Subject: Radio-controlled tracked carrier, 100 a year

We rent out handling machines from our own depots and repair them ourselves. We need a radio-controlled tracked carrier to take plant and stone through gardens, building sites and finished halls, in rain and mud, without exhaust or floor marks.

It carries 3000 kg on the level and up 20° ramps, and 2000 kg up 35° banks with the load's centre within 250 mm of the deck. Fully loaded, it turns on the spot on concrete, climbs 120 mm kerbs, reaches 3.5 km/h and averages no more than 80 kPa on the ground. Clearance between the tracks is at least 150 mm.

Gates and lifts limit it to 1000 mm wide, 2100 mm long and 1250 kg empty. The deck is at least 1400 x 650 mm and at most 800 mm high. Loads may stand on four 100 mm square feet, anywhere on it. One person must be able to turn the load on the machine and hold it at least every 30°. Loads 2200 mm long need steadying at their ends, with 150 kg on any corner and a 6 kN lashing pull there along the machine.

It must accept our 50 mm square stakes, and forks of 150 x 60 mm at 610 mm centres from either side. Our dolly hitch bolts to the tail: two M16 bolts 74 mm apart, 360 mm above ground, and two M10 bolts 234 mm apart, 400 mm up.

Our electricians work to 48 V nominal. A flat machine must be working again in 15 minutes, and recharging from 230 V must fit into a 12-hour night. Emergency stopping must reach PL d to EN ISO 13849. Depot mechanics should change any wheel, track or drive with ordinary tools.

We assume you have the usual vehicle builder's shop: machining, welding, sheet and tube work, painting and assembly, with suppliers for castings, forgings, mouldings, extrusions, hydraulics and electronics.

## Design

**What the tracks must pull**

I start with the worst pulls. I allow 1100 kg for the carrier, so it weighs 4100 kg loaded, or 40.2 kN. On a 35° bank with 2000 kg the slope pulls 3100 × 9.81 × sin 35° = 17.4 kN. A sprocket with 15 teeth at 72 mm pitch has a pitch radius of 172 mm, so each side needs 1500 N m, and about 1600 with 5% rolling resistance.

Turning on the spot is worse. With friction of 0.8 and 1222 mm between the outer rollers, the ground resists with 0.8 × 40.2 × 1.222 / 4 = 9.8 kN m. Over a 640 mm gauge that is 15.4 kN a track, or about 2800 N m a side with rolling.

One central motor with chains and steering clutches would leave much to maintain. I take a bought electric wheel drive for each side: 5.3 kW, 80:1 planetary reduction, spring brake and encoder. Its 25 N m gives 25 × 80 × 0.95 = 1900 N m, and its 40 N m peak gives about 3000. At 389°/s the track runs at 4.2 km/h. The 32 N m brake holds 2560 N m at the sprocket. The two drives lie end to end across the tail and reach 428 mm either side of the centreline, inside the tracks' 890 mm.

Tracks 250 mm wide give 40.2 kN / (2 × 250 × 1222 mm²) = 66 kPa. Their rubber is non-marking. I raise the sprocket and idler, so that the track meets a kerb on its sloping run, which rises at 43° to 193 mm.

**Rollers, and a track that swallows stones**

Rollers on rockers would ride more softly, but each rocker adds a pivot that wears in mud. I use five fixed rollers a side. On an edge one pair may carry everything, 20 kN a roller. Two 30205 taper bearings share that, at 10 kN each against 33.5 kN static. The 25 mm axle sees about 10 kN × 25 mm / 1530 mm³ = 163 MPa, easy for quenched and tempered 42CrMo4. Each axle comes out sideways after one nut, and the wheel drops out below once the track is off.

At a thousand rollers a year, sand-cast ductile iron with turned treads and seats is sensible. The bearings vary in width, so each distance tube is ground to suit its own wheel. The depot must keep tube and bearings together, or measure again.

A plain screw would tension the track but couldn't yield to a stone. I put a grease cylinder in line with a coil spring. In reverse the idler takes 1.73 times the track pull, which is 19 kN at rated torque and 30 kN at peak. The spring is fitted at 29 kN and reaches 43 kN after 20 mm. On a 45 mm ram that is 43,000 / 1590 mm² = 27 MPa, or 270 bar. The frame's 132 mm gap limits the spring to 120 mm outside, so its 24 mm wire works hard: 8 × 43,000 × 96 / (π × 24³) = 760 MPa. It has to be hot-coiled, peened and preset.

**One welded hull, with the battery between the tracks**

At a hundred machines a year, cast frames would tie money up in patterns and make changes slow. The hull is mostly laser-cut S355 plate, bent where that saves a weld. Plates of 10 and 8 mm stand either side of each row of rollers. Welding moves them, so the axle holes are reamed in line afterwards, and the seats for the drives and slewing ring are machined then too. Tubes 168 x 68 mm inside, 612 mm apart, take the forks. The floor rises to 245 mm there so that the forks pass right through.

The 15-minute limit rules out waiting for a charge. Lifting a battery out upward would mean removing the deck, so the pack rolls out at the front. It holds four 12 V, 100 Ah AGM lead blocks, which any depot can replace singly. Lithium would be lighter but brings its own management electronics. Two star knobs hold the pack, two tapered pins centre it before its plug meets the socket, and a catch stops it after 380 mm until a lift trolley is underneath. Lead blocks give off gas, so air enters below the nose and leaves through the lid, roof and pedestal.

At full power the current is 10,600 / 48 / 0.85 = 260 A, hence a 300 A fuse and 50 mm² cable. The inverters bolt through a heat plate to the floor, which cools them. Controls sit above on a tray. The stop button and the receiver's stop contacts feed a two-channel safety relay, which drops the contactor, the inverters' torque and the brakes' feed without software. Apart from the battery isolator's two leads on the roof, the leads run inside the hull and the pack, and none crosses the swivel.

**A deck that turns and grows**

A fixed deck would be simpler, but the load must turn where the carrier can't. A powered ring adds a motor and cables for a job one person can do. I choose an ungeared ball slewing ring, 352 mm across, with a notched plate above it. A sprung rod slides into one of 16 notches, every 22.5°. On the 35° bank a load centred over the ring tips it with about 3.5 kN m; twelve M12 bolts on 228 mm then see about 4 × 3.5 / (12 × 0.228) = 5 kN each. All four feet of a 3000 kg load at the far corner, 813 mm out, make that 23.9 kN m and 35 kN each. The ring's moment rating and the bolts' grade and preload aren't shown for this, and must be settled before release.

The deck is a frame of 60 mm square tube, 1600 x 750 mm, under 4 mm aluminium tread. The cross tubes leave gaps of at most 89 mm, so a 100 mm foot always reaches steel. The worst foot stands at a front corner: 7.36 kN × 585 mm bends the side rail at the centre plate's edge with about 300 MPa, not counting the stiffeners. S355 yields at 355, which leaves 1.2 instead of the usual 1.5, so the rails must be deeper.

For long loads, hinged arms would stick out when folded. Instead 50 mm square beams slide out of the side rails by 450 mm, in steps of 150, held by 12 mm index pins. A 6 kN lashing acts about 3.5 mm from the pin's support: 21 N m / 170 mm³ = 124 MPa.

**Building and mending it**

The hull is welded, machined and painted first. Rollers, tensioners and drives follow, then electronics and lid. Tracks go on with the idlers let back, and grease tightens them. The pack rolls in, and ring and deck go on last. With the track off and the motor's leads undone, each drive comes off outward: first the sprocket's nine screws, then eight M12 screws reached through scallops in the hub.

**Against the brief**

- **Size:** met. It is 890 mm wide and 1860 long with aerial and handle, where 1000 and 2100 are allowed; the deck is 1600 x 750 and 720 high, for at least 1400 x 650 and at most 800.
- **Mass:** not yet shown against 1250 kg. I aimed at 975 kg, but the pieces add up to about 1100, 13% over. The first one must be weighed. Deeper rails, outriggers, longer tracks, stronger drives and tensioners and a thicker lock rod with a hold, all asked for below, aren't in that sum and must fit into the 150 kg left.
- **Clearance:** met. The fork tubes are lowest at 171 mm, beside the tracks, and 150 is asked; the belly plate is at 220.
- **Ground pressure and speed:** met, at 66 kPa of the 80 allowed and 4.2 km/h for 3.5.
- **Payload and feet:** every foot reaches steel. With a quarter of the load on each, and no more than one bearing on either end of each side rail, the rails stay at 300 MPa, too much as drawn; to be load-tested once they are deepened. Two feet near one corner would overload the rail, and all four close together at one end would also tip the carrier with the deck turned across: missed. The side rails must be deepened until all four feet at one corner, plus a beam's 150 kg, leave the usual 1.5 against yield; that costs mass. Outriggers, interlocked with the lock rod, must stand out on both sides whenever the deck isn't lengthwise: with the feet at a corner, their centre 813 mm from the swivel, the balance lies 29.4 × 813 / 40.2 = 595 mm from the middle, and they must reach beyond that. The model that follows doesn't have these changes yet: deeper rails, outriggers, roller spacing, drives, tensioners, load sensing and a thicker lock rod with a hold on slopes. They hold up its release.
- **Slopes:** torque is met, with 1600 N m needed and 1900 rated a side, but a 35° bank must give a grip of at least 0.7. Tipping is close: I estimate the combined centre 750 mm up, which moves 525 mm on 35°, with about 570 mm to the last roller. Tilt test needed. Those 45 mm are too few for jolts and braking, so the end rollers must move apart within the 240 mm of length still free; how far has to be worked out, and turning will then need stronger drives, with tensioners to match their pull in reverse. All this is for a load over the swivel: with the deck turned end for end, four feet over the tail move the centre another 29.4 × 765 / 40.2 = 560 mm, and a 20° ramp, where 3000 kg puts the centre about 800 mm up, leaves at most 570 − 800 × tan 20° = 279 mm: missed. The carrier must sense such a load and refuse slopes, up or down, until the deck is turned to bring it uphill. Even on the level only 10 mm are left, and with a loaded corner turned straight back the balance lies 595 mm out, beyond the last roller, so the new roller spacing must cover that too.
- **Turning on the spot and kerbs:** to be tested, once rollers and drives are changed. As drawn, turning leaves only about 6% of peak torque.
- **Turning the load:** a notch every 22.5°, inside the 30° asked, met. The lock must hold 2000 kg on a 35° bank, with all four feet at a corner of a deck turned across it: 11.3 × 0.813 = 9.2 kN m, or 48 kN at 190 mm radius, which is 15 mm from the rod's block. A 16 mm rod would bend with about 1800 MPa. The 24 mm rod sees 48 kN × 15 mm / 1357 mm³ = 530 MPa, and its quenched and tempered 42CrMo4 yields at 750, which leaves 1.4 instead of the usual 1.5, so it must be thicker. The notches are cut in 450 HB wear plate, as the rod's line of contact would dent S355. The rod is softer than that plate and will be marked there instead, so the depot must look it over and replace it when it no longer slides freely. Holding such loads is to be tested, and so is the hand force. Nobody can hold 9.2 kN m by hand, so the rod must stay locked on slopes, and nothing ensures that: missed. A hold that needs no leads across the swivel has to be worked out.
- **Long loads:** met, to 2500 mm for loads of 2200, except with a fully loaded foot at the same corner. The beam heads lie 5 mm below the tread's ribs, so they steady a load and its weight stays on the deck unless it sags or is packed. With 150 kg and the lashing together a beam sees at most about 103 MPa. The 150 kg also bends the side rail with about 110 MPa, too much on top of the worst foot's 300, so feet at that end must then stand further in until the rails are deeper.
- **Stakes, forks and hitch:** met, with sockets 52 mm inside, fork tubes 168 x 68 mm inside and 612 apart, and weld nuts in the tail: M16 74 mm apart at 360, M10 234 apart at 400.
- **48 V:** met, by four 12 V blocks in series. **Recharge:** 100 Ah at 13 A is about 8 hours plus the final taper; to be tested against 12. **Exchange in 15 minutes:** to be timed; the pack weighs about 165 kg and needs the trolley.
- **PL d:** the circuit is laid out for it and still to be validated.
- **Weather:** the electronics bay is drained, not watertight, and relies on sealed units. To be tested. Electric drive leaves no exhaust; whether the tracks mark a hall floor when turning loaded needs a trial.
- **Repair:** wheels, tracks and drives come off without cutting or splitting the frame; met, apart from the matched tubes. Spare wheels come with their own bearings and ground tube fitted.

design.py (build123d, millimetres) builds the pieces and their assembly, and ends with product, the parts list, where each made piece names the folder of its shop programs. Its other words: bodies: what moves as one, the first standing still; joins: how the copies of a body hold; joints: a tree, each at 0 in the pose drawn; stops: copies that meet at the end of a range; couples: gears, screws, belts and cables; rolls: how it runs on the floor; springs: their two ends; cables: drawn only; order: each copy with the way it comes from, and how far; show: about six seconds of the product at work; along: threaded on before the wire is fixed; carries: the load of its use; yearly: how many are made in a year; spec: the ratings, loads, sizes and flows of such a product; drives: what moves each axis; tools: tool points with their payload. Part 1 of 5:

FILE: design.py
"""Radio-controlled tracked load carrier, 3000 kg. +x is forward (the idler end), +y left, z up."""

import math

from build123d import *


PAYLOAD = 3000  # kg
SIDES = {"right": -1, "left": 1}
UP = (Align.CENTER, Align.CENTER, Align.MIN)
DOWN = (Align.CENTER, Align.CENTER, Align.MAX)
WELD_NUT = {4: (9, 3.5, 6), 5: (9, 4, 7), 6: (10, 5, 8), 10: (17, 8, 12.5), 16: (24, 13, 19)}  # DIN 929: across flats, height, hole in the sheet
NUT_HOLE = {d: sizes[2] for d, sizes in WELD_NUT.items()}
CLEAR = {3: 3.4, 4: 4.5, 5: 5.5, 6: 6.6, 8: 9, 10: 11, 12: 13.5, 20: 22}  # ISO 273 clearance holes
PITCH = {3: 0.5, 4: 0.7, 5: 0.8, 6: 1, 8: 1.25, 10: 1.5, 12: 1.75, 16: 2, 20: 2.5}  # ISO 261 coarse threads

# Rubber track 250 x 72 x 56; heights count outward from the path of the rollers
TRACK_Y, TRACK_W, LINKS, LINK = 320, 250, 56, 72
TRACK_BODY, TRACK_T, CORD_AT = 26, 46, 14
HORN_H, HORN_IN, HORN_OUT = 35, 15, 39
DRIVE_HOLE = (38, 28)
HOLE_PHASE = 0.4  # links from the top of the sprocket to the first drive hole

# Wheels
SPROCKET_X, SPROCKET_Z, TEETH, SPROCKET_T, TOOTH_H = -718, 366, 15, 25, 19
SPROCKET_R = TEETH * LINK / (2 * math.pi) - CORD_AT
ROLLER_XS, ROLLER_D, ROLLER_W, ROLLER_WAIST = (-622, -305, 12, 322, 600), 130, 128, 54
ROLLER_Z = TRACK_T + ROLLER_D / 2
ROLLER_TREAD, ROLLER_NECK, ROLLER_DISH = 41, 29.5, 108
IDLER_X, IDLER_Z, IDLER_D, IDLER_RIM, IDLER_HUB_D, IDLER_HUB_W = 725, 325, 270, 26, 78, 80
IDLER_WEB, SPOKES, SPOKE_W, SPOKE_R = 16, 6, 30, (60, 102)
BEARING, CUP_W, CONE_W = (25, 52, 16.25), 13, 15  # 30205, 33.5 kN static; two stand back to back in each wheel, packed with grease
SEAT_D, SEAT_DEEP, WHEEL_BORE = BEARING[1] - 0.02, 25, 38  # 52 N7, a press fit
SEAL = (35, 52, 7)  # DIN 3760 AS, flush with the seat's mouth; its lips run on the spacer and keep it in the wheel
SPACER_BORE, SPACER_L, SPACER_LEAD = 25.1, 12.25, 1  # a wheel's stack goes in with 1 to spare, which the axle's nuts or screws take up
DISTANCE_TUBE = (26, 35)  # its length sets the bearings' play, and the wheel's bore keeps it in the axle's way
TUBE_SPARE = 0.45  # on each end as turned; it is ground to leave its own wheel's bearings 0.02 to 0.05 of end play when clamped
AXLE_D, AXLE_THREAD, AXLE_STUD, AXLE_HOLE, AXLE_WASHER = 24.98, 16, 28, 25, (17, 50, 5)  # the holes are reamed in line through the welded frame

# Track frames
INNER_Y, INNER_T, SIDE_T, FRAME_GAP = 244, 10, 8, 132
GAP_IN, GAP_OUT = INNER_Y + INNER_T, INNER_Y + INNER_T + FRAME_GAP
SIDE_Y = GAP_OUT + SIDE_T
FRAME_BOTTOM, FRAME_TOP, FRAME_FRONT, FRAME_REAR, SIDE_BEND_R = 115, 410, 782, -521, 12
LOBE_R, BOSS_D, DOUBLER_T, RIB_T = 36, 70, 10, 12
POCKET_XS, POCKET_Z, POCKET, POCKET_WALL, POCKET_R, POCKET_OUT = (-446, 166), 211, (180, 80), 6, 12, 414
POCKET_TOP, POCKET_BORE = POCKET_Z + POCKET[1] / 2, [size - 2 * POCKET_WALL for size in POCKET]
LUG_X, LUG_PIN, SHACKLE_PIN = 372, (411, 392), 12
COVER_AT, COVER, COVER_T, COVER_SCREWS = (180, 357), (126, 62), 3, ((126, 379), (234, 335))
WINDOW_AT, WINDOW = (188, 357), (80, 44)
SHED_X, SHED_TOP, SHED_FOOT, SHED_T = (-265, 190), 448, 374, 6
SKID_X, SKID_T, SKID_H, SKID_SCREWS, FIN_T, FIN_Y = (-50, 160), 15, 48, ((-30, 456), (140, 451)), 6, 307
LIGHTENING_XS, LIGHTENING_Z = ((-485, -300), (-240, 10), (70, 160), (215, 490)), (280, 385)
HORN_SLOT_X = 690
CROSS_RIB_XS, CROSS_RIB_Z, CROSS_RIB_T = (-270, 40, 520), (230, 420), 10

# Tensioner. In reverse the idler takes 1.73 times the track's pull: 19 kN at rated torque and 30 kN at peak.
# The spring is fitted at 29 kN and gives to 43 kN, which is 185 and 270 bar in the grease and 760 MPa in its wire
TENSION, RECOIL, TIE_BOLT, TIE_SLEEVE, TIE_WASHER = 50, 20, (20, 70), (21, 27), (21, 37, 3)
RAM_X, RAM_D, RAM_L, RAM_LEAD, RAM_TAIL_D, RAM_TAIL_L, RAM_WAY, RAM_WAY_END = 186, 44.9, 194, (1.5, 4), 30, 38, 16, 12  # 44.95 with its chrome
RAM_PLATE_T, RAM_PIN_BACK, RAM_TAIL_FLAT = 20, 25, 12  # the tail's flat keeps the valve toward its window
VALVE_AT, VALVE_RISE, VALVE_SEAT, VALVE_FLAT, VALVE_THREAD, VALVE_RING = 22, 25, 19, 24, (14, 10, 1.5), (14.7, 22, 1.5)
BARREL_X, BARREL_D, BARREL_BORE, BARREL_COLLAR = 280, 66, 45, (80, 12)
ROD_SEAL, ROD_SEAL_AT, ROD_SEAL_GROOVE, ROD_SEAL_LIP = (45, 55, 7), 19, 8, 0.6  # ISO 5597; the wiper in the barrel's mouth has the same sizes
SEAT_T, SPRING_D, SPRING_WIRE, SPRING_COILS, SPRING_FREE, SPRING_L = 10, 120, 24, 5.5, 270, 228
SPRING_PRESET = 200  # it is coiled long, and pressed to this length until it keeps its free length
SEAT_X = BARREL_X + BARREL_COLLAR[1]
YOKE_X, YOKE_T, YOKE_W = SEAT_X + SEAT_T + SPRING_L, 20, 98
BARREL_L, BARREL_DEEP = YOKE_X - RECOIL - BARREL_X, RAM_X + RAM_L + TENSION - BARREL_X
CHEEK_T, CHEEK_H, CHEEK_IN, CHEEK_NOSE = 20, 70, 44, 30
IDLER_SCREW, IDLER_SCREW_HEAD = (16, 30), 33.6  # two of them, with thread locker, draw the cheeks on to the idler's spacers, cones and tube
IDLER_AXLE_L, IDLER_TAP, IDLER_DRILL = 106, 23, 29  # the axle ends short of the screws' heads
RAIL, RAIL_X, RAIL_PLAY = 15, (585, 770), 0.8

# Wheel drive; heights count outward from the carrier's middle plane
HUB_D, HUB_END, FLANGE_D, BOLT_CIRCLE, SPROCKET_BOLTS, HUB_TURN = 190, 426, 240, 216, 9, 105
HUB_FLANGE = (290, TRACK_Y - SPROCKET_T / 2)
HUB_COVER, HUB_PLUGS, PLUG_TURN = (168, 411, 428), (0, 31, 62), 110
DRIVE_SEAT, SPINDLE_FACE, SPINDLE_D, SPINDLE_CIRCLE = (236, 255), 270, 246, 224  # the seat ring's faces, and the flange that is bolted to it
DRIVE_SEAT_LEAD = 0.5
SPINDLE_BOLT_ANGLES = [90 + 360 * k / SPROCKET_BOLTS for k in range(1, SPROCKET_BOLTS)]
SCALLOP_R, SCALLOP_W = 101, 42  # those bolts and their driver pass the hub's flange here
HUB_BEARING, HUB_BEARING_AT = (90, 140, 24), (283, 310)  # 6018
MODULE, RING_TEETH, SUN_TEETH, PLANETS = 1.5, 109, (11, 17), 3  # drawn at their pitch circles
PLANET_TEETH = [(RING_TEETH - z) // 2 for z in SUN_TEETH]
PLANET_ORBIT = [MODULE * (z + p) / 2 for z, p in zip(SUN_TEETH, PLANET_TEETH)]
PLANET_AT, PLANET_PIN = ((390.5, 410), (346.5, 379.5)), (20, 24)
CARRIER_RATIO = -RING_TEETH / SUN_TEETH[1]
RATIO = 1 - (1 + RING_TEETH / SUN_TEETH[0]) * (1 + RING_TEETH / SUN_TEETH[1])
MOTOR_D, MOTOR_BORE, MOTOR_AT, CORE_AT, ROTOR_D, MOTOR_BEARING = 170, 150, (75, 236), (116, 196), 91, (25, 62, 17)
MOTOR_STUDS, MOTOR_STUD_R, MOTOR_PLUG = (100, 130, 160), 114, (40, 92)
BRAKE_D, COLLAR_D, COLLAR_WALL = 148, 260, 5
COLLAR_BORE = COLLAR_D - 2 * COLLAR_WALL

# Tunnel and rear body
TUNNEL_Y, WALL_T, KEEL_Z, KEEL_FRONT, FLOOR_T = 177, 8, 220, 720, 6
FLOOR_Z = POCKET_TOP - POCKET_WALL  # ahead of the motors the floor lies above the forks' way
WALL_Y, FLOOR_TOP = TUNNEL_Y + WALL_T, FLOOR_Z + FLOOR_T
TAIL = ((-790, KEEL_Z), (-868, 300), (-868, 437))
FLOOR_LINE = ((-680, KEEL_Z), (-620, FLOOR_Z), (695, FLOOR_Z), (732, FLOOR_Z - 12))  # its lip leads the pack in
TAIL_BOLTS, TAIL_SCREWS = (37, 360), (117, 400)
BAY_TOP, ROOF_TOP, NOSE_X = 553, 518, 545
PEDESTAL_X, BRIDGE_Z, BRIDGE_T, BRIDGE_FRONT = (-270, 80), 604, 20, 120
GLAND_YS, GLAND_Z, POWER_GLAND, SIGNAL_GLAND, GLAND_PITCH, GLAND_STUD, GLAND_NUT = (25, 85), 548, 20, 12, 1.5, 8, (17, 5)
DRAINS, DRAIN_D, DRAIN_BILL = ((-765, 0), (-285, -110), (-285, 110)), 10, 10
SCUPPER_X, SCUPPER = -243, (30, 10)  # they drain the pedestal
GUIDE_Y, GUIDE_D, GUIDE_L, GUIDE_TAPER, GUIDE_SPIGOT, GUIDE_HOLE, GUIDE_SLOT = 130, 16, 57, (6, 14), 12, 17.5, 20
KNOB_X, KNOB_Z, KNOB, KNOB_THREAD, KNOB_TURNS = 569, 545, (36, 22), 10, 14
KNOB_STUD, KNOB_DOG, KNOB_DOG_HOLE = 14, (7, 8), 8.2  # the dog point stands in the pack's side, and its shoulder clamps it
LID_TOP, LID_T, LID_FLAT, LID_SKIRT = 585, 2, 158, (-720, 444)
LID_POSTS, LID_LEDGE_X, LEDGE_SCREWS = ((-538, -122), (-538, 122)), -281, 160
LEDGE, LEDGE_T, LEDGE_Z = (210, 22), 6, 468
LID_SEAL, LID_SEAL_X = (6.5, 12.7, 590), -567
CONSOLE_X, CONSOLE_T, CONSOLE_FACE, CONSOLE_Z, CONSOLE_RETURN = -898, 3, 146, 440, -838
CONSOLE_CORNER = CONSOLE_X + TUNNEL_Y - CONSOLE_FACE
SWITCH_X, STOP_AT, KEY_AT, SOCKET_AT = -858, (-75, 474), (-85, 524), ((20, 495), (80, 495))
DOOR_Y, DOOR_Z, DOOR_T, DOOR_KNOB_Y, DOOR_STUD, RECESS_Y = (-26, 135), (448, 542), 2, 124, 10, (-132, -42)
DOOR_OPEN, DOOR_TURNS, DOOR_STOP, DOOR_STOP_Z = 90, 10, (25, 11, 8), 458  # the stop keeps the open door off the stop button
LAMP, LAMP_BASE, LAMP_SCREWS, LAMP_Z, AERIAL_AT = (106, 34), 7, 44, 497, (-876, 130)
PANEL_HOLE, SOCKET_HOLE, SOCKET_SCREWS, SOCKET_FLANGE = 22.3, 28, 22, 3  # 22 mm switches to IEC 60947-5-1
ISOLATOR_AT, ISOLATOR_SCREWS, ISOLATOR_FOOT, SWITCH_TURN = (400, 72), 56, 8, 90

# Electrics in the rear body
# The inverters' screws go through the heat plate into the floor, whose seat is bare; both joints have thermal paste, and the hull is the heat sink
HEAT_PLATE_X, HEAT_PLATE_W, HEAT_PLATE_T, HEAT_SCREWS = (-610, -305), 300, 8, ((-315, -140), (-315, 0), (-315, 140))
HEAT_TOP = FLOOR_TOP + HEAT_PLATE_T
INVERTER_AT, INVERTER, INVERTER_SCREWS, INVERTER_H, INVERTER_FOOT = (-510, 76), (180, 140), (164, 124), 71, 6
PHASE_X, PHASE_YS, SUPPLY_X, SUPPLY_Y = -65, (-40, 0, 40), 55, 30
INVERTER_PLUGS = {"motor": (-15, 0), "bus": (15, 0), "stop": (15, 40)}
CONTACTOR_AT, CONTACTOR_SCREWS, CONTACTOR_STUDS, CONTACTOR_H = (-365, 85), (1, 68), 30, 76
CONVERTER_AT, CONVERTER_SCREWS, CONVERTER_H = (-365, -85), (1, 104), 45
CONVERTER_FUSE_AT, BRANCH_SCREWS, BRANCH_STUDS, BRANCH_H = (-372, 9), (1, 72), 16, 30
TRAY_X, TRAY_T, TRAY_SCREWS = -450, 5, (LEDGE_SCREWS, 2 * TUNNEL_Y - LEDGE[1])
TRAY_TOP = LEDGE_Z + TRAY_T
LID_POST_H = LID_TOP - LID_T - TRAY_TOP
CONTROLLER_AT, RECEIVER_AT, BOX_SCREWS, BOX_H = (-485, -78), (-485, 78), (60, 128), 46
SAFETY_AT, SAFETY_SCREWS = (-392, 50), (1, 108)
SAFETY_PLUGS = {"supply": (-18, -33), "controller": (-18, -11), "receiver": (-18, 11), "button": (-18, 33), "right": (18, -33), "contactor": (18, -6), "left": (18, 12)}
TILT_AT, TILT_SCREWS, TILT_H = (-392, 136), (56, 1), 28
CASE_AT, CASE, CASE_ROOM, CASE_FLOOR, CASE_LID_T, CASE_SCREWS, CASE_LID_SCREWS = (-392, -85), (88, 116, 36), (76, 94), 3, 3, (1, 128), (72, 110)
CASE_GROOVE, CASE_SEAL = (3, 1.6), 2
BOARD, BOARD_SCREWS, BOARD_T, BOARD_UP = (72, 88), (62, 78), 1.6, 9
HEADER_AT, HEADER, HEADER_FLANGE, HEADER_TOP = (0, 28), (40, 16), 3, 50
HEADER_COLUMNS, HEADER_PITCH, HEADER_HOLE = 7, 5, 1.8
PLUG_Z, PLUG_SCREW_Y, PLUG_STUD_Y, PLUG_STUD_TOP, SOCKET_STUD_X, PLUG_STUD_X = 355, 56, 25, 381, -335, -210
PLUG_NOSE, PLUG_PLAY, PLUG_BODY, PLUG_FLANGE = (64, 24), 1.5, (88, 34), (136, 64, 10)  # the guide pins, with half this play, bear first

# Battery pack
PACK_REAR, PACK_Y, PACK_T, PACK_TOP, PACK_OUT, PACK_LIFT = -245, 173.5, 3, 498, 1000, 6
PACK_Z = FLOOR_TOP + PACK_LIFT
PACK_FLOOR, PACK_IN, PACK_FLANGE = PACK_Z + PACK_T, PACK_Y - PACK_T, 28
WING_L, WING_ANGLE = 21, math.radians(30)  # the rear corners lead it into the tunnel from 15 to either side
WING_Y = PACK_Y - WING_L * math.tan(WING_ANGLE)
RUNNER_D, RUNNER_W, RUNNER_STUD, RUNNER_WAY = 35, 15, (10, 10), (38, 28)  # it runs on two rollers in the tunnel's mouth and two of its own
MOUTH_RUNNER_X, PACK_RUNNER_AT, RUNNER_LUG = 650, (-215, 140), (36, 28, 12)
CATCH_AT, CATCH_OUT, CATCH = (276, -145), 380, (50, 8, 8)  # the catch stops it before its weight is over the mouth's rollers
NOSE_TOP, NOSE_COVER_T, NOSE_SCREW_XS, PACK_SCREW_Y = 568, 2, (563, 760), 120
NOSE = ((780, PACK_FLOOR), (877, 400), (877, 503), (797, NOSE_TOP), (745, NOSE_TOP))
FRONT_LAMP_AT, HANDLE_Z, HANDLE_SPAN, HANDLE_OUT, HANDLE_IN, HANDLE_D, HANDLE_R = (108, 470), 425, 140, 38, 8, 12, 18
BLOCK, BLOCKS, BLOCK_POSTS, POST_H = (306, 169, 211), 4, (128, 50), 18
FOAM, FOAM_GAP, SIDE_FOAM_T = (300, 30, 10), 6.5, 25  # squeezed by a third; a strip at every face takes up the blocks' 2 of tolerance
BLOCK_XS = [NOSE_X + BLOCK[1] / 2 - (BLOCKS - k) * (BLOCK[1] + FOAM_GAP) for k in range(BLOCKS)]
BLOCK_TOP = PACK_FLOOR + BLOCK[2]
CLAMP_Z, STOP_X = BLOCK_TOP + FOAM_GAP, BLOCK_XS[0] - BLOCK[1] / 2 - FOAM_GAP
STOP_SCREW, CLAMP, TONGUE = 18, (40, 12), (120, 12)
FUSE_AT, FUSE_SCREWS, FUSE_STUDS, FUSE_H = (-183, -80), (1, 100), 25, 38
CHARGER_AT, CHARGER_SCREWS, CHARGER_H, CHARGE_FUSE_AT, EARTH_AT = (660, 0), (120, 204), 90, (-183, 94), (660, 135)
CHARGE_Y, LAMP_LEAD_YS, INHIBIT_Y, PACK_WAY_Z = CHARGE_FUSE_AT[1] - BRANCH_STUDS, (34, 56), 100, 484
PACK_WAYS = [(y, PACK_WAY_Z) for y in (-CHARGE_Y, *LAMP_LEAD_YS, CHARGE_Y, INHIBIT_Y)]

# The blocks' gas, 50 cm2 at least all the way, EN 62485-3: air comes in under the nose and through the front wall beside the blocks. It leaves through
# the lid, the roof and a stack that keeps water out, and from the pedestal through its front and the swivel
INLET, INLET_XS, WALL_VENT, WALL_VENT_AT = (260, 12), (745, 765), (195, 14), (160, 368)
LID_VENT, LID_VENTS, LID_VENT_PITCH, LID_VENT_X = (140, 11), 5, 16, -175
STACK_AT, STACK_H, PEDESTAL_VENT, PEDESTAL_VENT_YS = (-205, -75), 25, (75, 66), (-128, -38)

# Deck and swivel
DECK_X, SWIVEL_X, DECK_L, DECK_W, DECK_Z = 5, -60, 1600, 750, 655
TUBE, TUBE_WALL, TUBE_R, RAIL_END = 60, 4, 8, 735
DECK_TOP, DECK_IN, RAIL_Y = DECK_Z + TUBE, DECK_W / 2 - TUBE, DECK_W / 2 - TUBE / 2
DECK_MID, END_X = DECK_Z + TUBE / 2, DECK_L / 2 - TUBE / 2
SIDE_HOLE, SIDE_HOLE_XS, END_HOLE_YS, END_RAIL_HALF = 24, [164 * k for k in range(-4, 5)], (-235, -85, 85, 235), 311
CENTRE_HALF, CENTRE_T, CENTRE_HOLE, COUNTERBORE, TREAD_T = 230, 25, 40, (20, 12.5), 4
PANEL_TOP = DECK_TOP + TREAD_T
# A foot of 100 x 100 always stands on a tube
CROSS_XS = {end: [SWIVEL_X + end * (CENTRE_HALF + TUBE / 2 + k * pitch) for k in range(count)] for end, count, pitch in ((-1, 3, 148), (1, 4, 144))}
STAKE_X, STAKE_Y, STAKE_HOLE = END_X - TUBE, RAIL_Y - TUBE, TUBE - 2 * TUBE_WALL
SOCKET_BAR = (STAKE_HOLE - 0.2, 20, 6)  # a stake stands on it, and water runs by
STIFFENER, STIFFENER_WALL, STIFFENER_Y, STIFFENER_ENDS = 40, 3, 235, (-778, 773)
STRAP_T, LONG_STRAP, SHORT_STRAP = 3, 110, 45
TREAD_PITCH, TREAD_RIB, TREAD_H, TREAD_SCREW_YS, TREAD_SINK = 31, (23, 9), 1, (-165, 165), 9.2
BEAM, BEAM_WALL, BEAM_R, BEAM_X, BEAM_STEP, BEAM_STEPS = 50, 5, 10, (70, DECK_L / 2 - TUBE), 150, 3
BEAM_STROKE, BEAM_BOLT_X, PAD_X, PAD = BEAM_STEP * BEAM_STEPS, 577, 615, (90, 30, 6)
PLUNGER_X, PLUNGER_THREAD, PLUNGER_PIN, PLUNGER_TRAVEL = 551, (20, 33, 1.5), 12, 12
PLUNGER_BOSS = (32, PLUNGER_THREAD[1] - TUBE_WALL)  # the plunger's body ends flush with the rail's bore
INDEX_HOLE, BEAM_SLOT, STOP_BOLT = 12.5, 11, (10, 12, 1)
EYE_AT, EYE_R, EYE_HOLE, EYE_T = (65, 15), 38, 46, 12
RING_BORE, RING_INNER_CIRCLE, RING_RACE, RING_OUTER_CIRCLE, RING_D = 196, 228, 274, 320, 352
RING_H, RING_STEP, RING_BALL, RING_BALLS, DECK_BOLTS, LOCKS = 40, 5, 20, 30, 12, 16
RING_SEAT, RING_SPIGOT = (RING_D + 0.3, 2), (RING_BORE - 0.2, 4)  # both rings have a seat and a pilot that are milled after welding
RING_SEAT_LEAD, RING_SPIGOT_LEAD = 0.5, 1
RING_Z, DECK_HUB_D, DECK_HUB_BORE = BRIDGE_Z + BRIDGE_T - RING_SEAT[1], 264, 184
DECK_HUB_Z, CENTRE_TOP = RING_Z + RING_STEP + RING_H, PANEL_TOP + TREAD_H
CENTRE_Z = CENTRE_TOP - CENTRE_T
INDEX_D, INDEX_BORE, INDEX_T, NOTCH_R = 400, 284, 15, 180
LOCK_Z, LOCK_D, LOCK_HOLE, LOCK_L, LOCK_TAP, LOCK_TRAVEL, LOCK_GUIDE = 674, 24, 24.5, 605, 18, 24, (38, 30)
LOCK_WAY, LOCK_BLOCK = 25.5, (80, 25)  # the rod runs in its block and guide, and is free in the tubes
LOCK_SLOT, LOCK_REST = (6, 24), 22  # drawn out and given a quarter turn, the rod rests with its last pin on the guide's end
LOCK_SPRING = (32, 2.5, 12, 90, 70)  # outside, wire, coils, free and fitted length: 26 to 57 N
LOCK_TIP, LOCK_SEAT, DECK_REAR = SWIVEL_X - NOTCH_R, CROSS_XS[-1][1] + TUBE / 2, DECK_X - DECK_L / 2
LOCK_PIN_XS = (LOCK_SEAT + LOCK_SPRING[4] + 6.5, DECK_REAR + TUBE + LOCK_TRAVEL + 2.5, DECK_REAR - LOCK_GUIDE[1] + LOCK_REST - 2.5)


# ---------------------------------------------------------------- sketches and places

def outline(*corners):
    """A closed outline through (u, v) corners; a third number rounds that corner."""
    way = 1 if sum(a[0] * b[1] - a[1] * b[0] for a, b in zip(corners, corners[1:] + corners[:1])) > 0 else -1
    with BuildSketch() as sketch:
        Polygon(*[c[:2] for c in corners[::way]], align=None)
        for u, v, *radius in corners:
            if radius:
                fillet(sketch.vertices().sort_by_distance((u, v, 0))[0], radius[0])
    return sketch.sketch


def bent(corners, t, r):
    """The section of a sheet of thickness t that lies left of the line through corners, bent with inside radius r."""
    points = [Vector(c) for c in corners]
    lefts = [(b - a).normalized().rotate(Axis.Z, 90) for a, b in zip(points, points[1:])]
    near, far = [], []
    for p, a, b in zip(points, lefts[:1] + lefts, lefts + lefts[-1:]):
        q, turn = p + (a + b) * (t / (1 + a.dot(b))), a.cross(b).Z
        radii = ((), ()) if abs(turn) < 1e-9 else ((r + t,), (r,)) if turn > 0 else ((r,), (r + t,))
        near.append((p.X, p.Y, *radii[0]))
        far.append((q.X, q.Y, *radii[1]))
    return outline(*near, *far[::-1])


def box_section(w, h, wall, r):
    with BuildSketch() as sketch:
        RectangleRounded(w, h, r)
        RectangleRounded(w - 2 * wall, h - 2 * wall, r - wall, mode=Mode.SUBTRACT)
    return sketch.sketch


def ring_section(bore, outside, low, high):
    return Plane.XZ * outline((bore / 2, low), (outside / 2, low), (outside / 2, high), (bore / 2, high))


def both_halves(half):
    """An outline of (r, z) corners for z > 0, with its mirror image."""
    return Plane.XZ * outline(*half, *[(c[0], -c[1], *c[2:]) for c in half[::-1]])


def grid(centre, span):
    """The corners of a pattern of screws; a span of 1 gives a single row."""
    return [(centre[0] + u, centre[1] + v) for u in ((0,) if span[0] == 1 else (-span[0] / 2, span[0] / 2))
            for v in ((0,) if span[1] == 1 else (-span[1] / 2, span[1] / 2))]


def at_height(points, z):
    return [Pos(x, y, z) for x, y in points]


def circle_of(diameter, angles):
    return [(diameter / 2 * math.cos(math.radians(a)), diameter / 2 * math.sin(math.radians(a))) for a in angles]


def evenly(count, first=0):
    return [first + 360 * k / count for k in range(count)]


def drill(points, d, plane=Plane.XY, depth=None):
    """Holes through the piece being built, square to plane; with depth, only that far to either side of it."""
    with BuildSketch(plane) as holes:
        with Locations(*points):
            Circle(d / 2)
    extrude(holes.sketch, amount=depth or 2000, both=True, mode=Mode.SUBTRACT)


def beside(s, y, t, x=0, z=0):
    """Place of a plate drawn in (x, z) that fills y to y + t on side s."""
    return Location(Plane(origin=(x, y + t if s > 0 else -y, z), x_dir=(1, 0, 0), z_dir=(0, -1, 0)))


def across(x, t, s=1, y=0, z=0):
    """Place of a plate drawn in (y, z) that fills x to x + t; s = -1 turns it to the right side."""
    return Location(Plane(origin=(x if s > 0 else x + t, s * y, z), x_dir=(0, s, 0), z_dir=(s, 0, 0)))


def outward(s, x, y, z):
    """Place with its z pointing out of side s and its y up."""
    return Location(Plane(origin=(x, s * y, z), x_dir=(-s, 0, 0), z_dir=(0, s, 0)))


def facing(point, way):
    """Place with its z along a level direction and its y up."""
    return Location(Plane(origin=point, x_dir=Vector(0, 0, 1).cross(Vector(way)), z_dir=way))


# ---------------------------------------------------------------- the path of the track

WHEELS = [((SPROCKET_X, SPROCKET_Z), SPROCKET_R), ((ROLLER_XS[0], ROLLER_Z), ROLLER_D / 2),
          ((ROLLER_XS[-1], ROLLER_Z), ROLLER_D / 2), ((IDLER_X, IDLER_Z), IDLER_D / 2)]
LEAVES = [math.atan2(b[1] - a[1], b[0] - a[0]) - math.acos((r - q) / math.dist(a, b)) for (a, r), (b, q) in zip(WHEELS, WHEELS[1:] + WHEELS[:1])]
WRAPS = [(LEAVES[k] - LEAVES[k - 1]) % math.tau for k in range(4)]
RUNS = [math.sqrt(math.dist(a, b) ** 2 - (r - q) ** 2) for (a, r), (b, q) in zip(WHEELS, WHEELS[1:] + WHEELS[:1])]
TRACK_LENGTH = sum(RUNS) + sum(w * (r + CORD_AT) for w, (_, r) in zip(WRAPS, WHEELS))


def on_track(k, angle, run=0):
    """The plane on wheel k at that angle, or run past it: x along the track, y across, z outward."""
    (u, v), r = WHEELS[k]
    out, along = Vector(math.cos(angle), math.sin(angle)), Vector(-math.sin(angle), math.cos(angle))
    return Plane(origin=Vector(u, v) + out * r + along * run, x_dir=along, z_dir=out)


def link_plane(n):
    s = n % LINKS * TRACK_LENGTH / LINKS
    for k, (_, r) in enumerate(WHEELS):
        arc = WRAPS[k] * (r + CORD_AT)
        if s <= arc + RUNS[k]:
            return on_track(k, LEAVES[k - 1] + min(s, arc) / (r + CORD_AT), max(s - arc, 0))
        s -= arc + RUNS[k]


def endless(*corners):
    """A section of (across, outward) corners, carried once round the wheels."""
    section, runs = outline(*corners).face(), []
    for k, ((u, v), _) in enumerate(WHEELS):
        meets, leaves = (Plane(p.origin, x_dir=p.y_dir, z_dir=p.x_dir) * section for p in (on_track(k, LEAVES[k - 1]), on_track(k, LEAVES[k])))
        runs.append(Solid.revolve(meets, math.degrees(WRAPS[k]), Axis((u, v, 0), (0, 0, 1))))
        runs.append(Solid.extrude(leaves, on_track(k, LEAVES[k]).x_dir * RUNS[k]))
    return runs[0].fuse(*runs[1:])


def top_run_z(x):
    start = on_track(3, LEAVES[3]).origin
    return start.Y - (x - start.X) / math.tan(LEAVES[3])


def track_horn(s):
    with BuildPart() as horn:
        with BuildSketch(Plane.XZ):
            Polygon((-22, 8), (-21, 0), (-10, -HORN_H), (10, -HORN_H), (21, 0), (22, 8), align=None)
        extrude(amount=HORN_OUT, both=True)
        extrude(Plane.YZ * outline((s * HORN_IN, 8), (s * HORN_IN, 0), (s * (HORN_IN + 4), -HORN_H), (s * (HORN_OUT - 11), -HORN_H), (s * HORN_OUT, 0), (s * HORN_OUT, 8)),
                amount=25, both=True, mode=Mode.INTERSECT)
    return horn.part


def track_lug(s):
    """A tread block: square to the edge, then cranked toward the middle groove."""
    plan = [(-28, 124), (-28, 88), (-13, 62), (-13, 15), (45, 15), (45, 66), (30, 98), (30, 124)]
    with BuildPart() as lug:
        extrude(Plane.XY.offset(TRACK_BODY - 10) * outline(*[(u, s * v) for u, v in plan]), amount=TRACK_T - TRACK_BODY + 13, taper=17)
    return lug.part


def make_track():
    """Its forged cores, one between each two drive holes, and its steel cords lie in the rubber."""
    edge, cores = TRACK_W / 2, [link_plane(n + HOLE_PHASE + 0.5) for n in range(LINKS)]
    half = [(64, 0), (edge - 3, 7), (edge, 10), (edge, TRACK_BODY - 5), (edge - 3, TRACK_BODY - 2), (100, TRACK_BODY)]
    crown = [(edge + 5, 0), (edge + 5, TRACK_T - 11), (edge - 35, TRACK_T)]  # the lugs fall off toward the edges
    horns, lugs, hole = [track_horn(s) for s in (-1, 1)], [track_lug(s) for s in (-1, 1)], Box(*DRIVE_HOLE, 2 * TRACK_BODY + 4, mode=Mode.PRIVATE)
    with BuildPart() as track:
        add([p * lug for p in cores for lug in lugs])
        add(endless(*crown, *[(-v, n) for v, n in crown[::-1]]), mode=Mode.INTERSECT)
        add([endless(*half, *[(-v, n) for v, n in half[::-1]]), *[p * horn for p in cores for horn in horns]])
        add([link_plane(n + HOLE_PHASE).offset(12) * hole for n in range(LINKS)], mode=Mode.SUBTRACT)
    return track.part


# ---------------------------------------------------------------- track frames

AXLES = [(x, ROLLER_Z) for x in ROLLER_XS]
LOBE_Z = ROLLER_Z - LOBE_R
REAR_LOBE = [(-674, 158, 22), (-664, LOBE_Z, 34), (-596, LOBE_Z, 30), (-558, FRAME_BOTTOM, 40)]
FRONT_LOBE = [(538, FRAME_BOTTOM, 30), (578, LOBE_Z, 30), (634, LOBE_Z, 32), (648, 172, 40)]
FRAME_SOLE = [*REAR_LOBE, *[c for x in ROLLER_XS[1:-1] for c in ((x - 66, FRAME_BOTTOM, 40), (x - 22, LOBE_Z, 36), (x + 22, LOBE_Z, 36), (x + 66, FRAME_BOTTOM, 40))],
              *FRONT_LOBE, (FRAME_FRONT, 252, 20)]


def pocket_holes():
    with BuildSketch() as sketch:
        with Locations(*[(x, POCKET_Z + 0.3) for x in POCKET_XS]):  # the pockets lie on their holes' lower edges
            RectangleRounded(POCKET[0] + 0.6, POCKET[1] + 0.6, POCKET_R + 0.3)
    return sketch.sketch


def make_right_side_plate():
    """The outer plate of a track frame, bent over at the top into its roof. Its outer face is z = 0."""
    rear = FRAME_REAR + RIB_T
    with BuildPart() as plate:
        extrude(Plane.ZY * bent([(0, 0), (0, FRAME_TOP), (GAP_IN - SIDE_Y, FRAME_TOP)], SIDE_T, SIDE_BEND_R), amount=FRAME_FRONT + 10, both=True)
        extrude(outline(*FRAME_SOLE, (FRAME_FRONT, FRAME_TOP), (rear, FRAME_TOP), (rear, 360), (FRAME_REAR, 360), (FRAME_REAR, 325, 20), (-560, 252, 30)),
                amount=SIDE_Y, both=True, mode=Mode.INTERSECT)
        extrude(pocket_holes(), amount=SIDE_T, both=True, mode=Mode.SUBTRACT)
        with BuildSketch():
            with Locations(WINDOW_AT):
                RectangleRounded(*WINDOW, 10)
        extrude(amount=-SIDE_T, mode=Mode.SUBTRACT)
        with BuildSketch(Plane.XZ.offset(-FRAME_TOP)):  # the idler runs in this slot
            with Locations((FRAME_FRONT, TRACK_Y - SIDE_Y)):
                SlotOverall(2 * (FRAME_FRONT - IDLER_X + IDLER_D / 2 + TENSION + RECOIL), IDLER_RIM + 12)
                RectangleRounded(2 * (FRAME_FRONT - HORN_SLOT_X), 2 * HORN_OUT + 12, 10)  # and the track's horns come down through here
        extrude(amount=SIDE_T, mode=Mode.SUBTRACT)
        drill(AXLES, AXLE_HOLE)
        drill(COVER_SCREWS, 6)
    return plate.part


def make_left_side_plate():
    with BuildPart() as plate:
        add(mirror(make_right_side_plate(), Plane.XY, mode=Mode.PRIVATE))
    return plate.part


def make_inner_plate():
    ear = 140  # radius round the drive's seat
    with BuildPart() as plate:
        with BuildSketch():
            add(outline(*FRAME_SOLE[1:], (FRAME_FRONT, 422, 10), (300, 422, 60), (SHED_X[1], 462, 60), (-270, 476), (SPROCKET_X, SPROCKET_Z + ear),
                        (SPROCKET_X - ear * math.cos(math.radians(40)), SPROCKET_Z - ear * math.sin(math.radians(40))), (-674, 140, 22)))
            with Locations((SPROCKET_X, SPROCKET_Z)):
                Circle(ear)
                Circle(COLLAR_BORE / 2, mode=Mode.SUBTRACT)
            add(pocket_holes(), mode=Mode.SUBTRACT)
            for a, b in LIGHTENING_XS:
                with Locations(((a + b) / 2, sum(LIGHTENING_Z) / 2)):
                    RectangleRounded(b - a, LIGHTENING_Z[1] - LIGHTENING_Z[0], 35, mode=Mode.SUBTRACT)
        extrude(amount=INNER_T)
        drill(AXLES, AXLE_HOLE)
    return plate.part


SPINDLE_HOLES = circle_of(SPINDLE_CIRCLE, SPINDLE_BOLT_ANGLES)


def drive_seat_plan(bore):
    with BuildSketch() as plan:
        with Locations((0, -0.3)):  # it lies on the bore's lower edge
            Circle(COLLAR_BORE / 2 - 0.3)
        Circle(bore / 2, mode=Mode.SUBTRACT)
        with Locations((0, HUB_D / 2 - 9)):  # the motor's terminal block and studs pass here
            RectangleRounded(58, 40, 3, mode=Mode.SUBTRACT)
            RectangleRounded(22, 2 * (MOTOR_STUD_R + 11) - HUB_D, 3, mode=Mode.SUBTRACT)
    return plan.sketch


def make_drive_seat():
    """Welded into the inner plate and the collar."""
    high = DRIVE_SEAT[1] - DRIVE_SEAT[0]
    with BuildPart() as seat:
        extrude(drive_seat_plan(HUB_D), amount=high)
        with Locations((0, 0, high)):
            Cone(HUB_D / 2 - DRIVE_SEAT_LEAD, HUB_D / 2 + DRIVE_SEAT_LEAD, 2 * DRIVE_SEAT_LEAD, align=DOWN, mode=Mode.SUBTRACT)
        drill(SPINDLE_HOLES, 12)
    return seat.part


def make_rear_doubler():
    left, low = POCKET_XS[0] - POCKET[0] / 2 - 0.3, POCKET_Z - POCKET[1] / 2 - 0.3
    with BuildPart() as plate:
        extrude(outline(*REAR_LOBE, (-485, FRAME_BOTTOM + 8, 50), (-440, low - 6), (-440, low), (left, low, POCKET_R + 0.3), (left, POCKET_TOP), (-561, POCKET_TOP)), amount=DOUBLER_T)
        drill(AXLES[:1], AXLE_HOLE)
    return plate.part


def make_front_doubler():
    with BuildPart() as plate:
        extrude(outline((500, FRAME_BOTTOM), *FRONT_LOBE, (682, 192), (680, 200), (600, 212, 120), (506, 196, 70)), amount=DOUBLER_T)
        drill(AXLES[-1:], AXLE_HOLE)
    return plate.part


def make_axle_boss():
    with BuildPart() as boss:
        Cylinder(BOSS_D / 2, DOUBLER_T, align=UP)
        Hole(AXLE_HOLE / 2)
    return boss.part


def make_fork_pocket():
    with BuildPart() as tube:
        extrude(box_section(*POCKET, POCKET_WALL, POCKET_R), amount=POCKET_OUT - WALL_Y)
    return tube.part


def make_end_rib():
    """Closes the track frame at the rear and carries a shackle."""
    with BuildPart() as rib:
        extrude(outline((GAP_IN, POCKET_TOP), (GAP_OUT, POCKET_TOP), (GAP_OUT, 360), (SIDE_Y + 4, 360), (LUG_PIN[0] + 18, 380, 14), (LUG_PIN[0] + 18, 410, 16), (SIDE_Y - 6, 424, 30), (GAP_IN, 470)),
                amount=RIB_T)
        drill([LUG_PIN], SHACKLE_PIN + 0.5)
    return rib.part


def make_shackle_lug():
    with BuildPart() as lug:
        extrude(outline((SIDE_Y, 356), (SIDE_Y + 6, 356), (LUG_PIN[0] + 18, 380, 14), (LUG_PIN[0] + 18, 410, 16), (SIDE_Y - 6, 430, 30), (336, FRAME_TOP + 8), (336, FRAME_TOP),
                        (SIDE_Y, FRAME_TOP, SIDE_BEND_R + SIDE_T)), amount=RIB_T)
        drill([LUG_PIN], SHACKLE_PIN + 0.5)
    return lug.part


def make_ram_plate():
    with BuildPart() as plate:
        roof = FRAME_TOP - SIDE_T
        extrude(outline((GAP_IN, POCKET_TOP), (GAP_OUT, POCKET_TOP), (GAP_OUT, roof - 14), (GAP_OUT - 14, roof), (GAP_IN, roof)), amount=RAM_PLATE_T)
        with BuildSketch(Location((TRACK_Y, IDLER_Z), VALVE_RISE)):
            Circle(RAM_TAIL_D / 2 + 0.2)
            with Locations((RAM_TAIL_FLAT + 0.2, 0)):
                Rectangle(RAM_TAIL_D, RAM_TAIL_D, align=(Align.MIN, Align.CENTER), mode=Mode.SUBTRACT)
        extrude(amount=RAM_PLATE_T, mode=Mode.SUBTRACT)
    return plate.part


def make_fork_rail():
    with BuildPart() as rail:
        Box(RAIL, RAIL, RAIL_X[1] - RAIL_X[0], align=UP)
    return rail.part


SHED_SLOPE = math.atan2(SHED_TOP - FRAME_TOP, SHED_FOOT - GAP_IN)
SHED_W = math.hypot(SHED_TOP - FRAME_TOP, SHED_FOOT - GAP_IN)


def make_mud_shed():
    """The sloping cover on a track frame; y counts from its high edge."""
    with BuildPart() as shed:
        with BuildSketch():
            with Locations((sum(SHED_X) / 2, SHED_W / 2)):
                Rectangle(SHED_X[1] - SHED_X[0], SHED_W)
            with Locations((sum(SKID_X) / 2, (FIN_Y + FIN_T / 2 - GAP_IN) / math.cos(SHED_SLOPE) - SHED_T / 2 * math.tan(SHED_SLOPE))):
                Rectangle(SKID_X[1] - SKID_X[0] + 1, FIN_T + 3, mode=Mode.SUBTRACT)
        extrude(amount=SHED_T)
    return shed.part


def make_skid_fin():
    with BuildPart() as fin:
        extrude(outline((SKID_X[0], FRAME_TOP), (SKID_X[1], FRAME_TOP), *[(x, top_run_z(x) - 14, 10) for x in SKID_X[::-1]]), amount=FIN_T)
        drill(SKID_SCREWS, 6)
    return fin.part


def make_track_skid():
    """Carries the top run between the horns."""
    (a, b), lead = SKID_X, 30
    with BuildPart() as skid:
        extrude(outline((a, top_run_z(b) - SKID_H, 6), (b, top_run_z(b) - SKID_H, 6), (b, top_run_z(b) - 12, 6), (b - lead, top_run_z(b - lead) - 0.2, 40),
                        (a + lead, top_run_z(a + lead) - 0.2, 40), (a, top_run_z(a) - 12, 6)), amount=SKID_T)
        drill(SKID_SCREWS, CLEAR[6])
    return skid.part


def make_access_cover():
    (u, v), (w, h) = COVER_AT, COVER
    with BuildPart() as cover:
        extrude(outline((u - w / 2, v - h / 2, 24), (u + w / 2, v - h / 2, 9), (u + w / 2, v + h / 2, 24), (u - w / 2, v + h / 2, 9)), amount=COVER_T)
        drill(COVER_SCREWS, CLEAR[6])
    return cover.part


def make_cross_rib():
    with BuildPart() as rib:
        extrude(outline((WALL_Y, CROSS_RIB_Z[0]), (INNER_Y, CROSS_RIB_Z[0]), (INNER_Y, CROSS_RIB_Z[1]), (WALL_Y, CROSS_RIB_Z[1])), amount=CROSS_RIB_T)
    return rib.part


def make_motor_collar():
    with BuildPart() as collar:
        revolve(ring_section(COLLAR_BORE, COLLAR_D, 0, INNER_Y - WALL_Y), Axis.Z)
    return collar.part


# ---------------------------------------------------------------- wheels and tensioner

def make_sprocket():
    with BuildPart() as wheel:
        with BuildSketch():
            Circle(SPROCKET_R - 0.1)
            with PolarLocations(SPROCKET_R, TEETH, math.degrees(LEAVES[-1]) + HOLE_PHASE * 360 / TEETH):
                add(outline((-6, -21.5), (TOOTH_H, -7, 4), (TOOTH_H, 7, 4), (-6, 21.5)))
            fillet([v for v in vertices() if abs(math.hypot(v.X, v.Y) - SPROCKET_R) < 1], 8)
        extrude(amount=SPROCKET_T)
        drill([(0, 0)], HUB_D + 0.1)  # pilot on the wheel drive
        chamfer(wheel.edges().filter_by(GeomType.CIRCLE).filter_by(lambda e: abs(2 * e.radius - HUB_D) < 1), 0.4)
        drill(circle_of(BOLT_CIRCLE, evenly(SPROCKET_BOLTS, HUB_TURN)), CLEAR[10])
    return wheel.part


DISH_DEEP, ROLLER_ROOT = 2, (ROLLER_WAIST / 2, ROLLER_NECK, 6)
ROLLER_SEAT, IDLER_SEAT, CONE_BACK = ROLLER_W / 2 - DISH_DEEP - SEAT_DEEP, IDLER_HUB_W / 2 - SEAT_DEEP, BEARING[2] - CONE_W


def make_roller():
    r, end, seat = ROLLER_D / 2, ROLLER_W / 2, SEAT_D / 2
    with BuildPart() as roller:
        revolve(both_halves([(WHEEL_BORE / 2, ROLLER_SEAT), (seat, ROLLER_SEAT), (seat, end - DISH_DEEP - 0.8), (seat + 0.8, end - DISH_DEEP),
                             (ROLLER_DISH / 2, end - DISH_DEEP), (ROLLER_DISH / 2 + DISH_DEEP, end), (r - 2, end), (r, end - 2), (r, ROLLER_TREAD), ROLLER_ROOT]), Axis.Z)
    return roller.part


AXLE_HALF = (SIDE_Y + DOUBLER_T - INNER_Y) / 2 - 1


def make_roller_axle():
    stud, end = AXLE_THREAD / 2, AXLE_HALF + AXLE_STUD
    with BuildPart() as axle:
        revolve(both_halves([(AXLE_D / 2, AXLE_HALF - 1), (AXLE_D / 2 - 1, AXLE_HALF), (stud, AXLE_HALF), (stud, end - 1.5), (stud - 1.5, end), (0, end)]), Axis.Z)
    return axle.part


def sleeve(bore, outside, length):
    with BuildPart() as tube:
        revolve(ring_section(bore, outside, 0, length), Axis.Z)
        chamfer(tube.edges().filter_by(GeomType.CIRCLE), 0.4)
    return tube.part


def make_axle_washer():
    return make_washer(*AXLE_WASHER)


def make_roller_tube():
    return sleeve(*DISTANCE_TUBE, 2 * (ROLLER_SEAT + CONE_BACK))


def make_idler_tube():
    return sleeve(*DISTANCE_TUBE, 2 * (IDLER_SEAT + CONE_BACK))


def make_spacer():
    """Its outer edges lead it into the seal, and the wheel in between its plates."""
    with BuildPart() as spacer:
        revolve(ring_section(SPACER_BORE, SEAL[0], 0, SPACER_L), Axis.Z)
        inside, outside = spacer.edges().filter_by(GeomType.CIRCLE).group_by(SortBy.RADIUS)
        chamfer(outside, SPACER_LEAD)
        chamfer(inside, 0.4)
    return spacer.part


def idler_window():
    with BuildSketch() as window:
        Circle(SPOKE_R[1])
        Circle(SPOKE_R[0], mode=Mode.SUBTRACT)
        with PolarLocations(IDLER_D / 4, SPOKES):
            Rectangle(IDLER_D / 2, SPOKE_W, mode=Mode.SUBTRACT)
        fillet(window.vertices(), 10)
    return window.sketch


def idler_outside():
    """The hub's, web's and rim's cast faces, from the axis outward, with their draft and fillets."""
    hub, rim = IDLER_HUB_D / 2, IDLER_D / 2 - 22
    return [(hub + 2, IDLER_WEB / 2, 8), (rim - 1, IDLER_WEB / 2, 3), (rim + 1, IDLER_RIM / 2, 2)]


def make_idler():
    end, seat = IDLER_HUB_W / 2, SEAT_D / 2
    with BuildPart() as idler:
        revolve(both_halves([(WHEEL_BORE / 2, IDLER_SEAT), (seat, IDLER_SEAT), (seat, end - 0.8), (seat + 0.8, end), (IDLER_HUB_D / 2, end), *idler_outside(),
                             (IDLER_D / 2 - 1.5, IDLER_RIM / 2), (IDLER_D / 2, IDLER_RIM / 2 - 1.5)]), Axis.Z)
        extrude(idler_window(), amount=IDLER_WEB / 2, taper=-3, both=True, mode=Mode.SUBTRACT)
    return idler.part


def make_idler_axle():
    """Tapped at both ends."""
    r, end, tap, core = AXLE_D / 2, IDLER_AXLE_L / 2, IDLER_SCREW[0] / 2, (IDLER_SCREW[0] - PITCH[16]) / 2
    with BuildPart() as axle:
        revolve(both_halves([(r, end - 1), (r - 1, end), (tap + 1, end), (tap, end - 1), (tap, end - IDLER_TAP), (core, end - IDLER_TAP), (core, end - IDLER_DRILL),
                             (0, end - IDLER_DRILL - 2.5)]), Axis.Z)
    return axle.part


def make_yoke():
    wide, narrow = CHEEK_IN + CHEEK_T, YOKE_W / 2
    quarter = [(wide, CHEEK_H / 2), (narrow, CHEEK_H / 2), (narrow, SPRING_D / 2, 20)]
    half = quarter + [(-c[0], *c[1:]) for c in quarter[::-1]]
    with BuildPart() as yoke:
        extrude(outline(*half, *[(-c[0], -c[1], *c[2:]) for c in half]), amount=YOKE_T)
        drill([(0, 0)], TIE_SLEEVE[1] + 0.5)
    return yoke.part

def make_tie_sleeve():
    """The tie bolt is tightened on it, and the yoke slides on it."""
    return sleeve(*TIE_SLEEVE, YOKE_T + RECOIL)


def make_fork_cheek():
    """Its origin is on the idler's axis, in its inner face."""
    back = YOKE_X + YOKE_T - IDLER_X
    with BuildPart() as cheek:
        extrude(outline((back, -CHEEK_H / 2), (CHEEK_NOSE, -CHEEK_H / 2, 10), (CHEEK_NOSE, CHEEK_H / 2, 10), (back, CHEEK_H / 2)), amount=CHEEK_T)
        with Locations((0, 0, CHEEK_T)):
            CounterSinkHole(AXLE_HOLE / 2, IDLER_SCREW_HEAD / 2, counter_sink_angle=90)
    return cheek.part


TIE_TAP, TIE_DRILL = 40, 50


def make_cylinder_barrel():
    """Its mouth, with the wiper's seat, is z = 0."""
    collar, neck, core, bore, groove = BARREL_COLLAR[0] / 2, BARREL_COLLAR[1], (TIE_BOLT[0] - PITCH[20]) / 2, BARREL_BORE / 2, ROD_SEAL[1] / 2
    with BuildPart() as barrel:
        revolve(Plane.XZ * outline((0, BARREL_DEEP), (bore, BARREL_DEEP), (bore, ROD_SEAL[2] + 1), (bore + 1, ROD_SEAL[2]), (groove, ROD_SEAL[2]), (groove, 0.5), (groove + 0.5, 0),
                                   (collar - 1, 0), (collar, 1), (collar, neck), (BARREL_D / 2, neck),
                                   (BARREL_D / 2, BARREL_L - 2), (BARREL_D / 2 - 2, BARREL_L), (TIE_BOLT[0] / 2, BARREL_L), (TIE_BOLT[0] / 2, BARREL_L - TIE_TAP),
                                   (core, BARREL_L - TIE_TAP), (core, BARREL_L - TIE_DRILL), (0, BARREL_L - TIE_DRILL - 3)), Axis.Z)
        revolve(ring_section(BARREL_BORE - 1, ROD_SEAL[1], ROD_SEAL_AT, ROD_SEAL_AT + ROD_SEAL_GROOVE), Axis.Z, mode=Mode.SUBTRACT)
    return barrel.part


def make_ram():
    """Grease goes in at the valve and through the bore into the barrel. Its shoulder is z = 0."""
    r, tail = RAM_D / 2, RAM_TAIL_D / 2
    with BuildPart() as ram:
        revolve(Plane.XZ * outline((0, -RAM_TAIL_L), (tail - 1.5, -RAM_TAIL_L), (tail, 1.5 - RAM_TAIL_L), (tail, 0), (r, 0), (r, RAM_L - RAM_LEAD[1]), (r - RAM_LEAD[0], RAM_L),
                                   (RAM_WAY / 2, RAM_L), (RAM_WAY / 2, RAM_WAY_END), (0, RAM_WAY_END - 2.9)), Axis.Z)
        with Locations((VALVE_SEAT, 0, VALVE_AT)):  # the flat for the valve's seal
            Box(r, RAM_D, VALVE_FLAT, align=(Align.MIN, Align.CENTER, Align.CENTER), mode=Mode.SUBTRACT)
        with Locations((RAM_TAIL_FLAT, 0, 0)):
            Box(r, RAM_D, RAM_TAIL_L, align=(Align.MIN, Align.CENTER, Align.MAX), mode=Mode.SUBTRACT)
        drill([(0, VALVE_AT)], VALVE_THREAD[0], Plane.YZ.offset(r), r)
        drill([(0, -RAM_PIN_BACK)], 5, Plane.YZ)
    return ram.part


def make_spring_seat():
    with BuildPart() as seat:
        Cylinder(SPRING_D / 2, SEAT_T, align=UP)
        Hole(BARREL_D / 2 + 0.5)
    return seat.part


def coil_spring(outside, wire, length):
    with BuildPart() as spring:
        revolve(ring_section(outside - 2 * wire, outside, 0, length), Axis.Z)
    return spring.part


def make_recoil_spring():
    return coil_spring(SPRING_D, SPRING_WIRE, SPRING_L)


# ---------------------------------------------------------------- the wheel drive, bought as one unit

def make_spindle():
    pilot, stub, plate = HUB_D / 2 - 0.05, HUB_BEARING[0] / 2, PLANET_AT[1][0] - 0.5
    shoulder, collar = HUB_BEARING_AT[0], HUB_BEARING_AT[1] + HUB_BEARING[2]
    with BuildPart() as spindle:
        revolve(Plane.XZ * outline((16, MOTOR_AT[1]), (pilot - 1, MOTOR_AT[1]), (pilot, MOTOR_AT[1] + 1), (pilot, DRIVE_SEAT[1]), (SPINDLE_D / 2, DRIVE_SEAT[1]), (SPINDLE_D / 2, SPINDLE_FACE),
                                   (stub + 7, SPINDLE_FACE), (stub + 7, shoulder), (stub, shoulder), (stub, collar), (stub + 7, collar), (stub + 7, collar + 2), (72, collar + 2), (72, plate),
                                   (16, plate)), Axis.Z)
        revolve(ring_section(60, MOTOR_D - 10, MOTOR_AT[1], DRIVE_SEAT[1]), Axis.Z, mode=Mode.SUBTRACT)  # cored out behind the flange
        with Locations(*[(u, v, plate) for u, v in circle_of(2 * PLANET_ORBIT[1], evenly(PLANETS, 90))]):
            Cylinder(PLANET_PIN[1] / 2, PLANET_AT[1][1] - plate, align=UP)
        drill(SPINDLE_HOLES, CLEAR[12])
    return spindle.part


def make_gear_hub():
    r, seat, ring, skirt = HUB_D / 2, HUB_BEARING[1] / 2, MODULE * RING_TEETH / 2 + 0.1, SPINDLE_FACE + 2
    (low, high), rib, (cover, sunk, _) = HUB_FLANGE, (HUB_BEARING_AT[0] + HUB_BEARING[2], HUB_BEARING_AT[1]), HUB_COVER
    with BuildPart() as hub:
        revolve(Plane.XZ * outline((80, skirt), (r + 4, skirt), (r + 4, low), (FLANGE_D / 2, low), (FLANGE_D / 2, high), (r, high), (r, 350), (r - 2, 353), (r - 2, HUB_END - 2), (r - 4, HUB_END),
                                   (cover / 2 + 3, HUB_END), (cover / 2 + 3, HUB_END - 4), (cover / 2, HUB_END - 4), (cover / 2, sunk), (ring, sunk), (ring, 334), (seat, 334),
                                   (seat, rib[1]), (seat - 5, rib[1]), (seat - 5, rib[0]), (seat, rib[0]), (seat, HUB_BEARING_AT[0] - 1), (80, HUB_BEARING_AT[0] - 1)), Axis.Z)
        with BuildSketch(Plane.XY.offset(low)):
            with PolarLocations(SCALLOP_R + SCALLOP_W / 2, SPROCKET_BOLTS, 180 / SPROCKET_BOLTS):
                RectangleRounded(SCALLOP_W, SCALLOP_W, 10)
        extrude(amount=high - low, mode=Mode.SUBTRACT)
        drill(circle_of(BOLT_CIRCLE, evenly(SPROCKET_BOLTS)), 10)
    return hub.part


HUB_PLUG_AT = [circle_of(2 * r, [PLUG_TURN])[0] for r in HUB_PLUGS]


def make_hub_cover():
    d, low, high = HUB_COVER
    with BuildPart() as cover:
        with Locations((0, 0, low)):
            Cylinder(d / 2, high - low, align=UP)
        chamfer(cover.edges().group_by(Axis.Z)[-1], 2)
        with Locations(*[(u, v, high) for u, v in HUB_PLUG_AT]):
            CounterBoreHole(8, 13, 4)
    return cover.part


def make_hub_plug():
    with BuildPart() as plug:
        Cylinder(11, 4, align=UP)
        Cylinder(8, 12, align=DOWN)
        with BuildSketch(Plane.XY.offset(4)):
            RegularPolygon(4, 6, major_radius=False)
        extrude(amount=-7, mode=Mode.SUBTRACT)
    return plug.part


def make_face_seal():
    with BuildPart() as seal:
        revolve(ring_section(HUB_BEARING[0] + 40, 159.8, SPINDLE_FACE, HUB_BEARING_AT[0] - 1.1), Axis.Z)
    return seal.part


def make_planet_carrier():
    """The first stage's carrier, which is also the second stage's sun."""
    sun, bore, (low, high) = MODULE * SUN_TEETH[1] / 2 - 0.1, MODULE * SUN_TEETH[0] / 2, (PLANET_AT[1][1] + 0.5, PLANET_AT[0][0] - 0.5)
    with BuildPart() as carrier:
        revolve(Plane.XZ * outline((bore, PLANET_AT[1][0]), (sun, PLANET_AT[1][0]), (sun, low), (74.5, low), (74.5, high), (bore, high)), Axis.Z)
        with Locations(*[(u, v, high) for u, v in circle_of(2 * PLANET_ORBIT[0], evenly(PLANETS, 90))]):
            Cylinder(PLANET_PIN[0] / 2, HUB_COVER[1] - 0.5 - high, align=UP)
    return carrier.part


def planet(stage):
    with BuildPart() as gear:
        revolve(ring_section(PLANET_PIN[stage] + 0.1, MODULE * PLANET_TEETH[stage] - 0.1, *PLANET_AT[stage]), Axis.Z)
    return gear.part


def make_first_planet():
    return planet(0)


def make_second_planet():
    return planet(1)


MOTOR_BEARING_AT = (MOTOR_AT[0] + 3, MOTOR_AT[1] - 3 - MOTOR_BEARING[2])
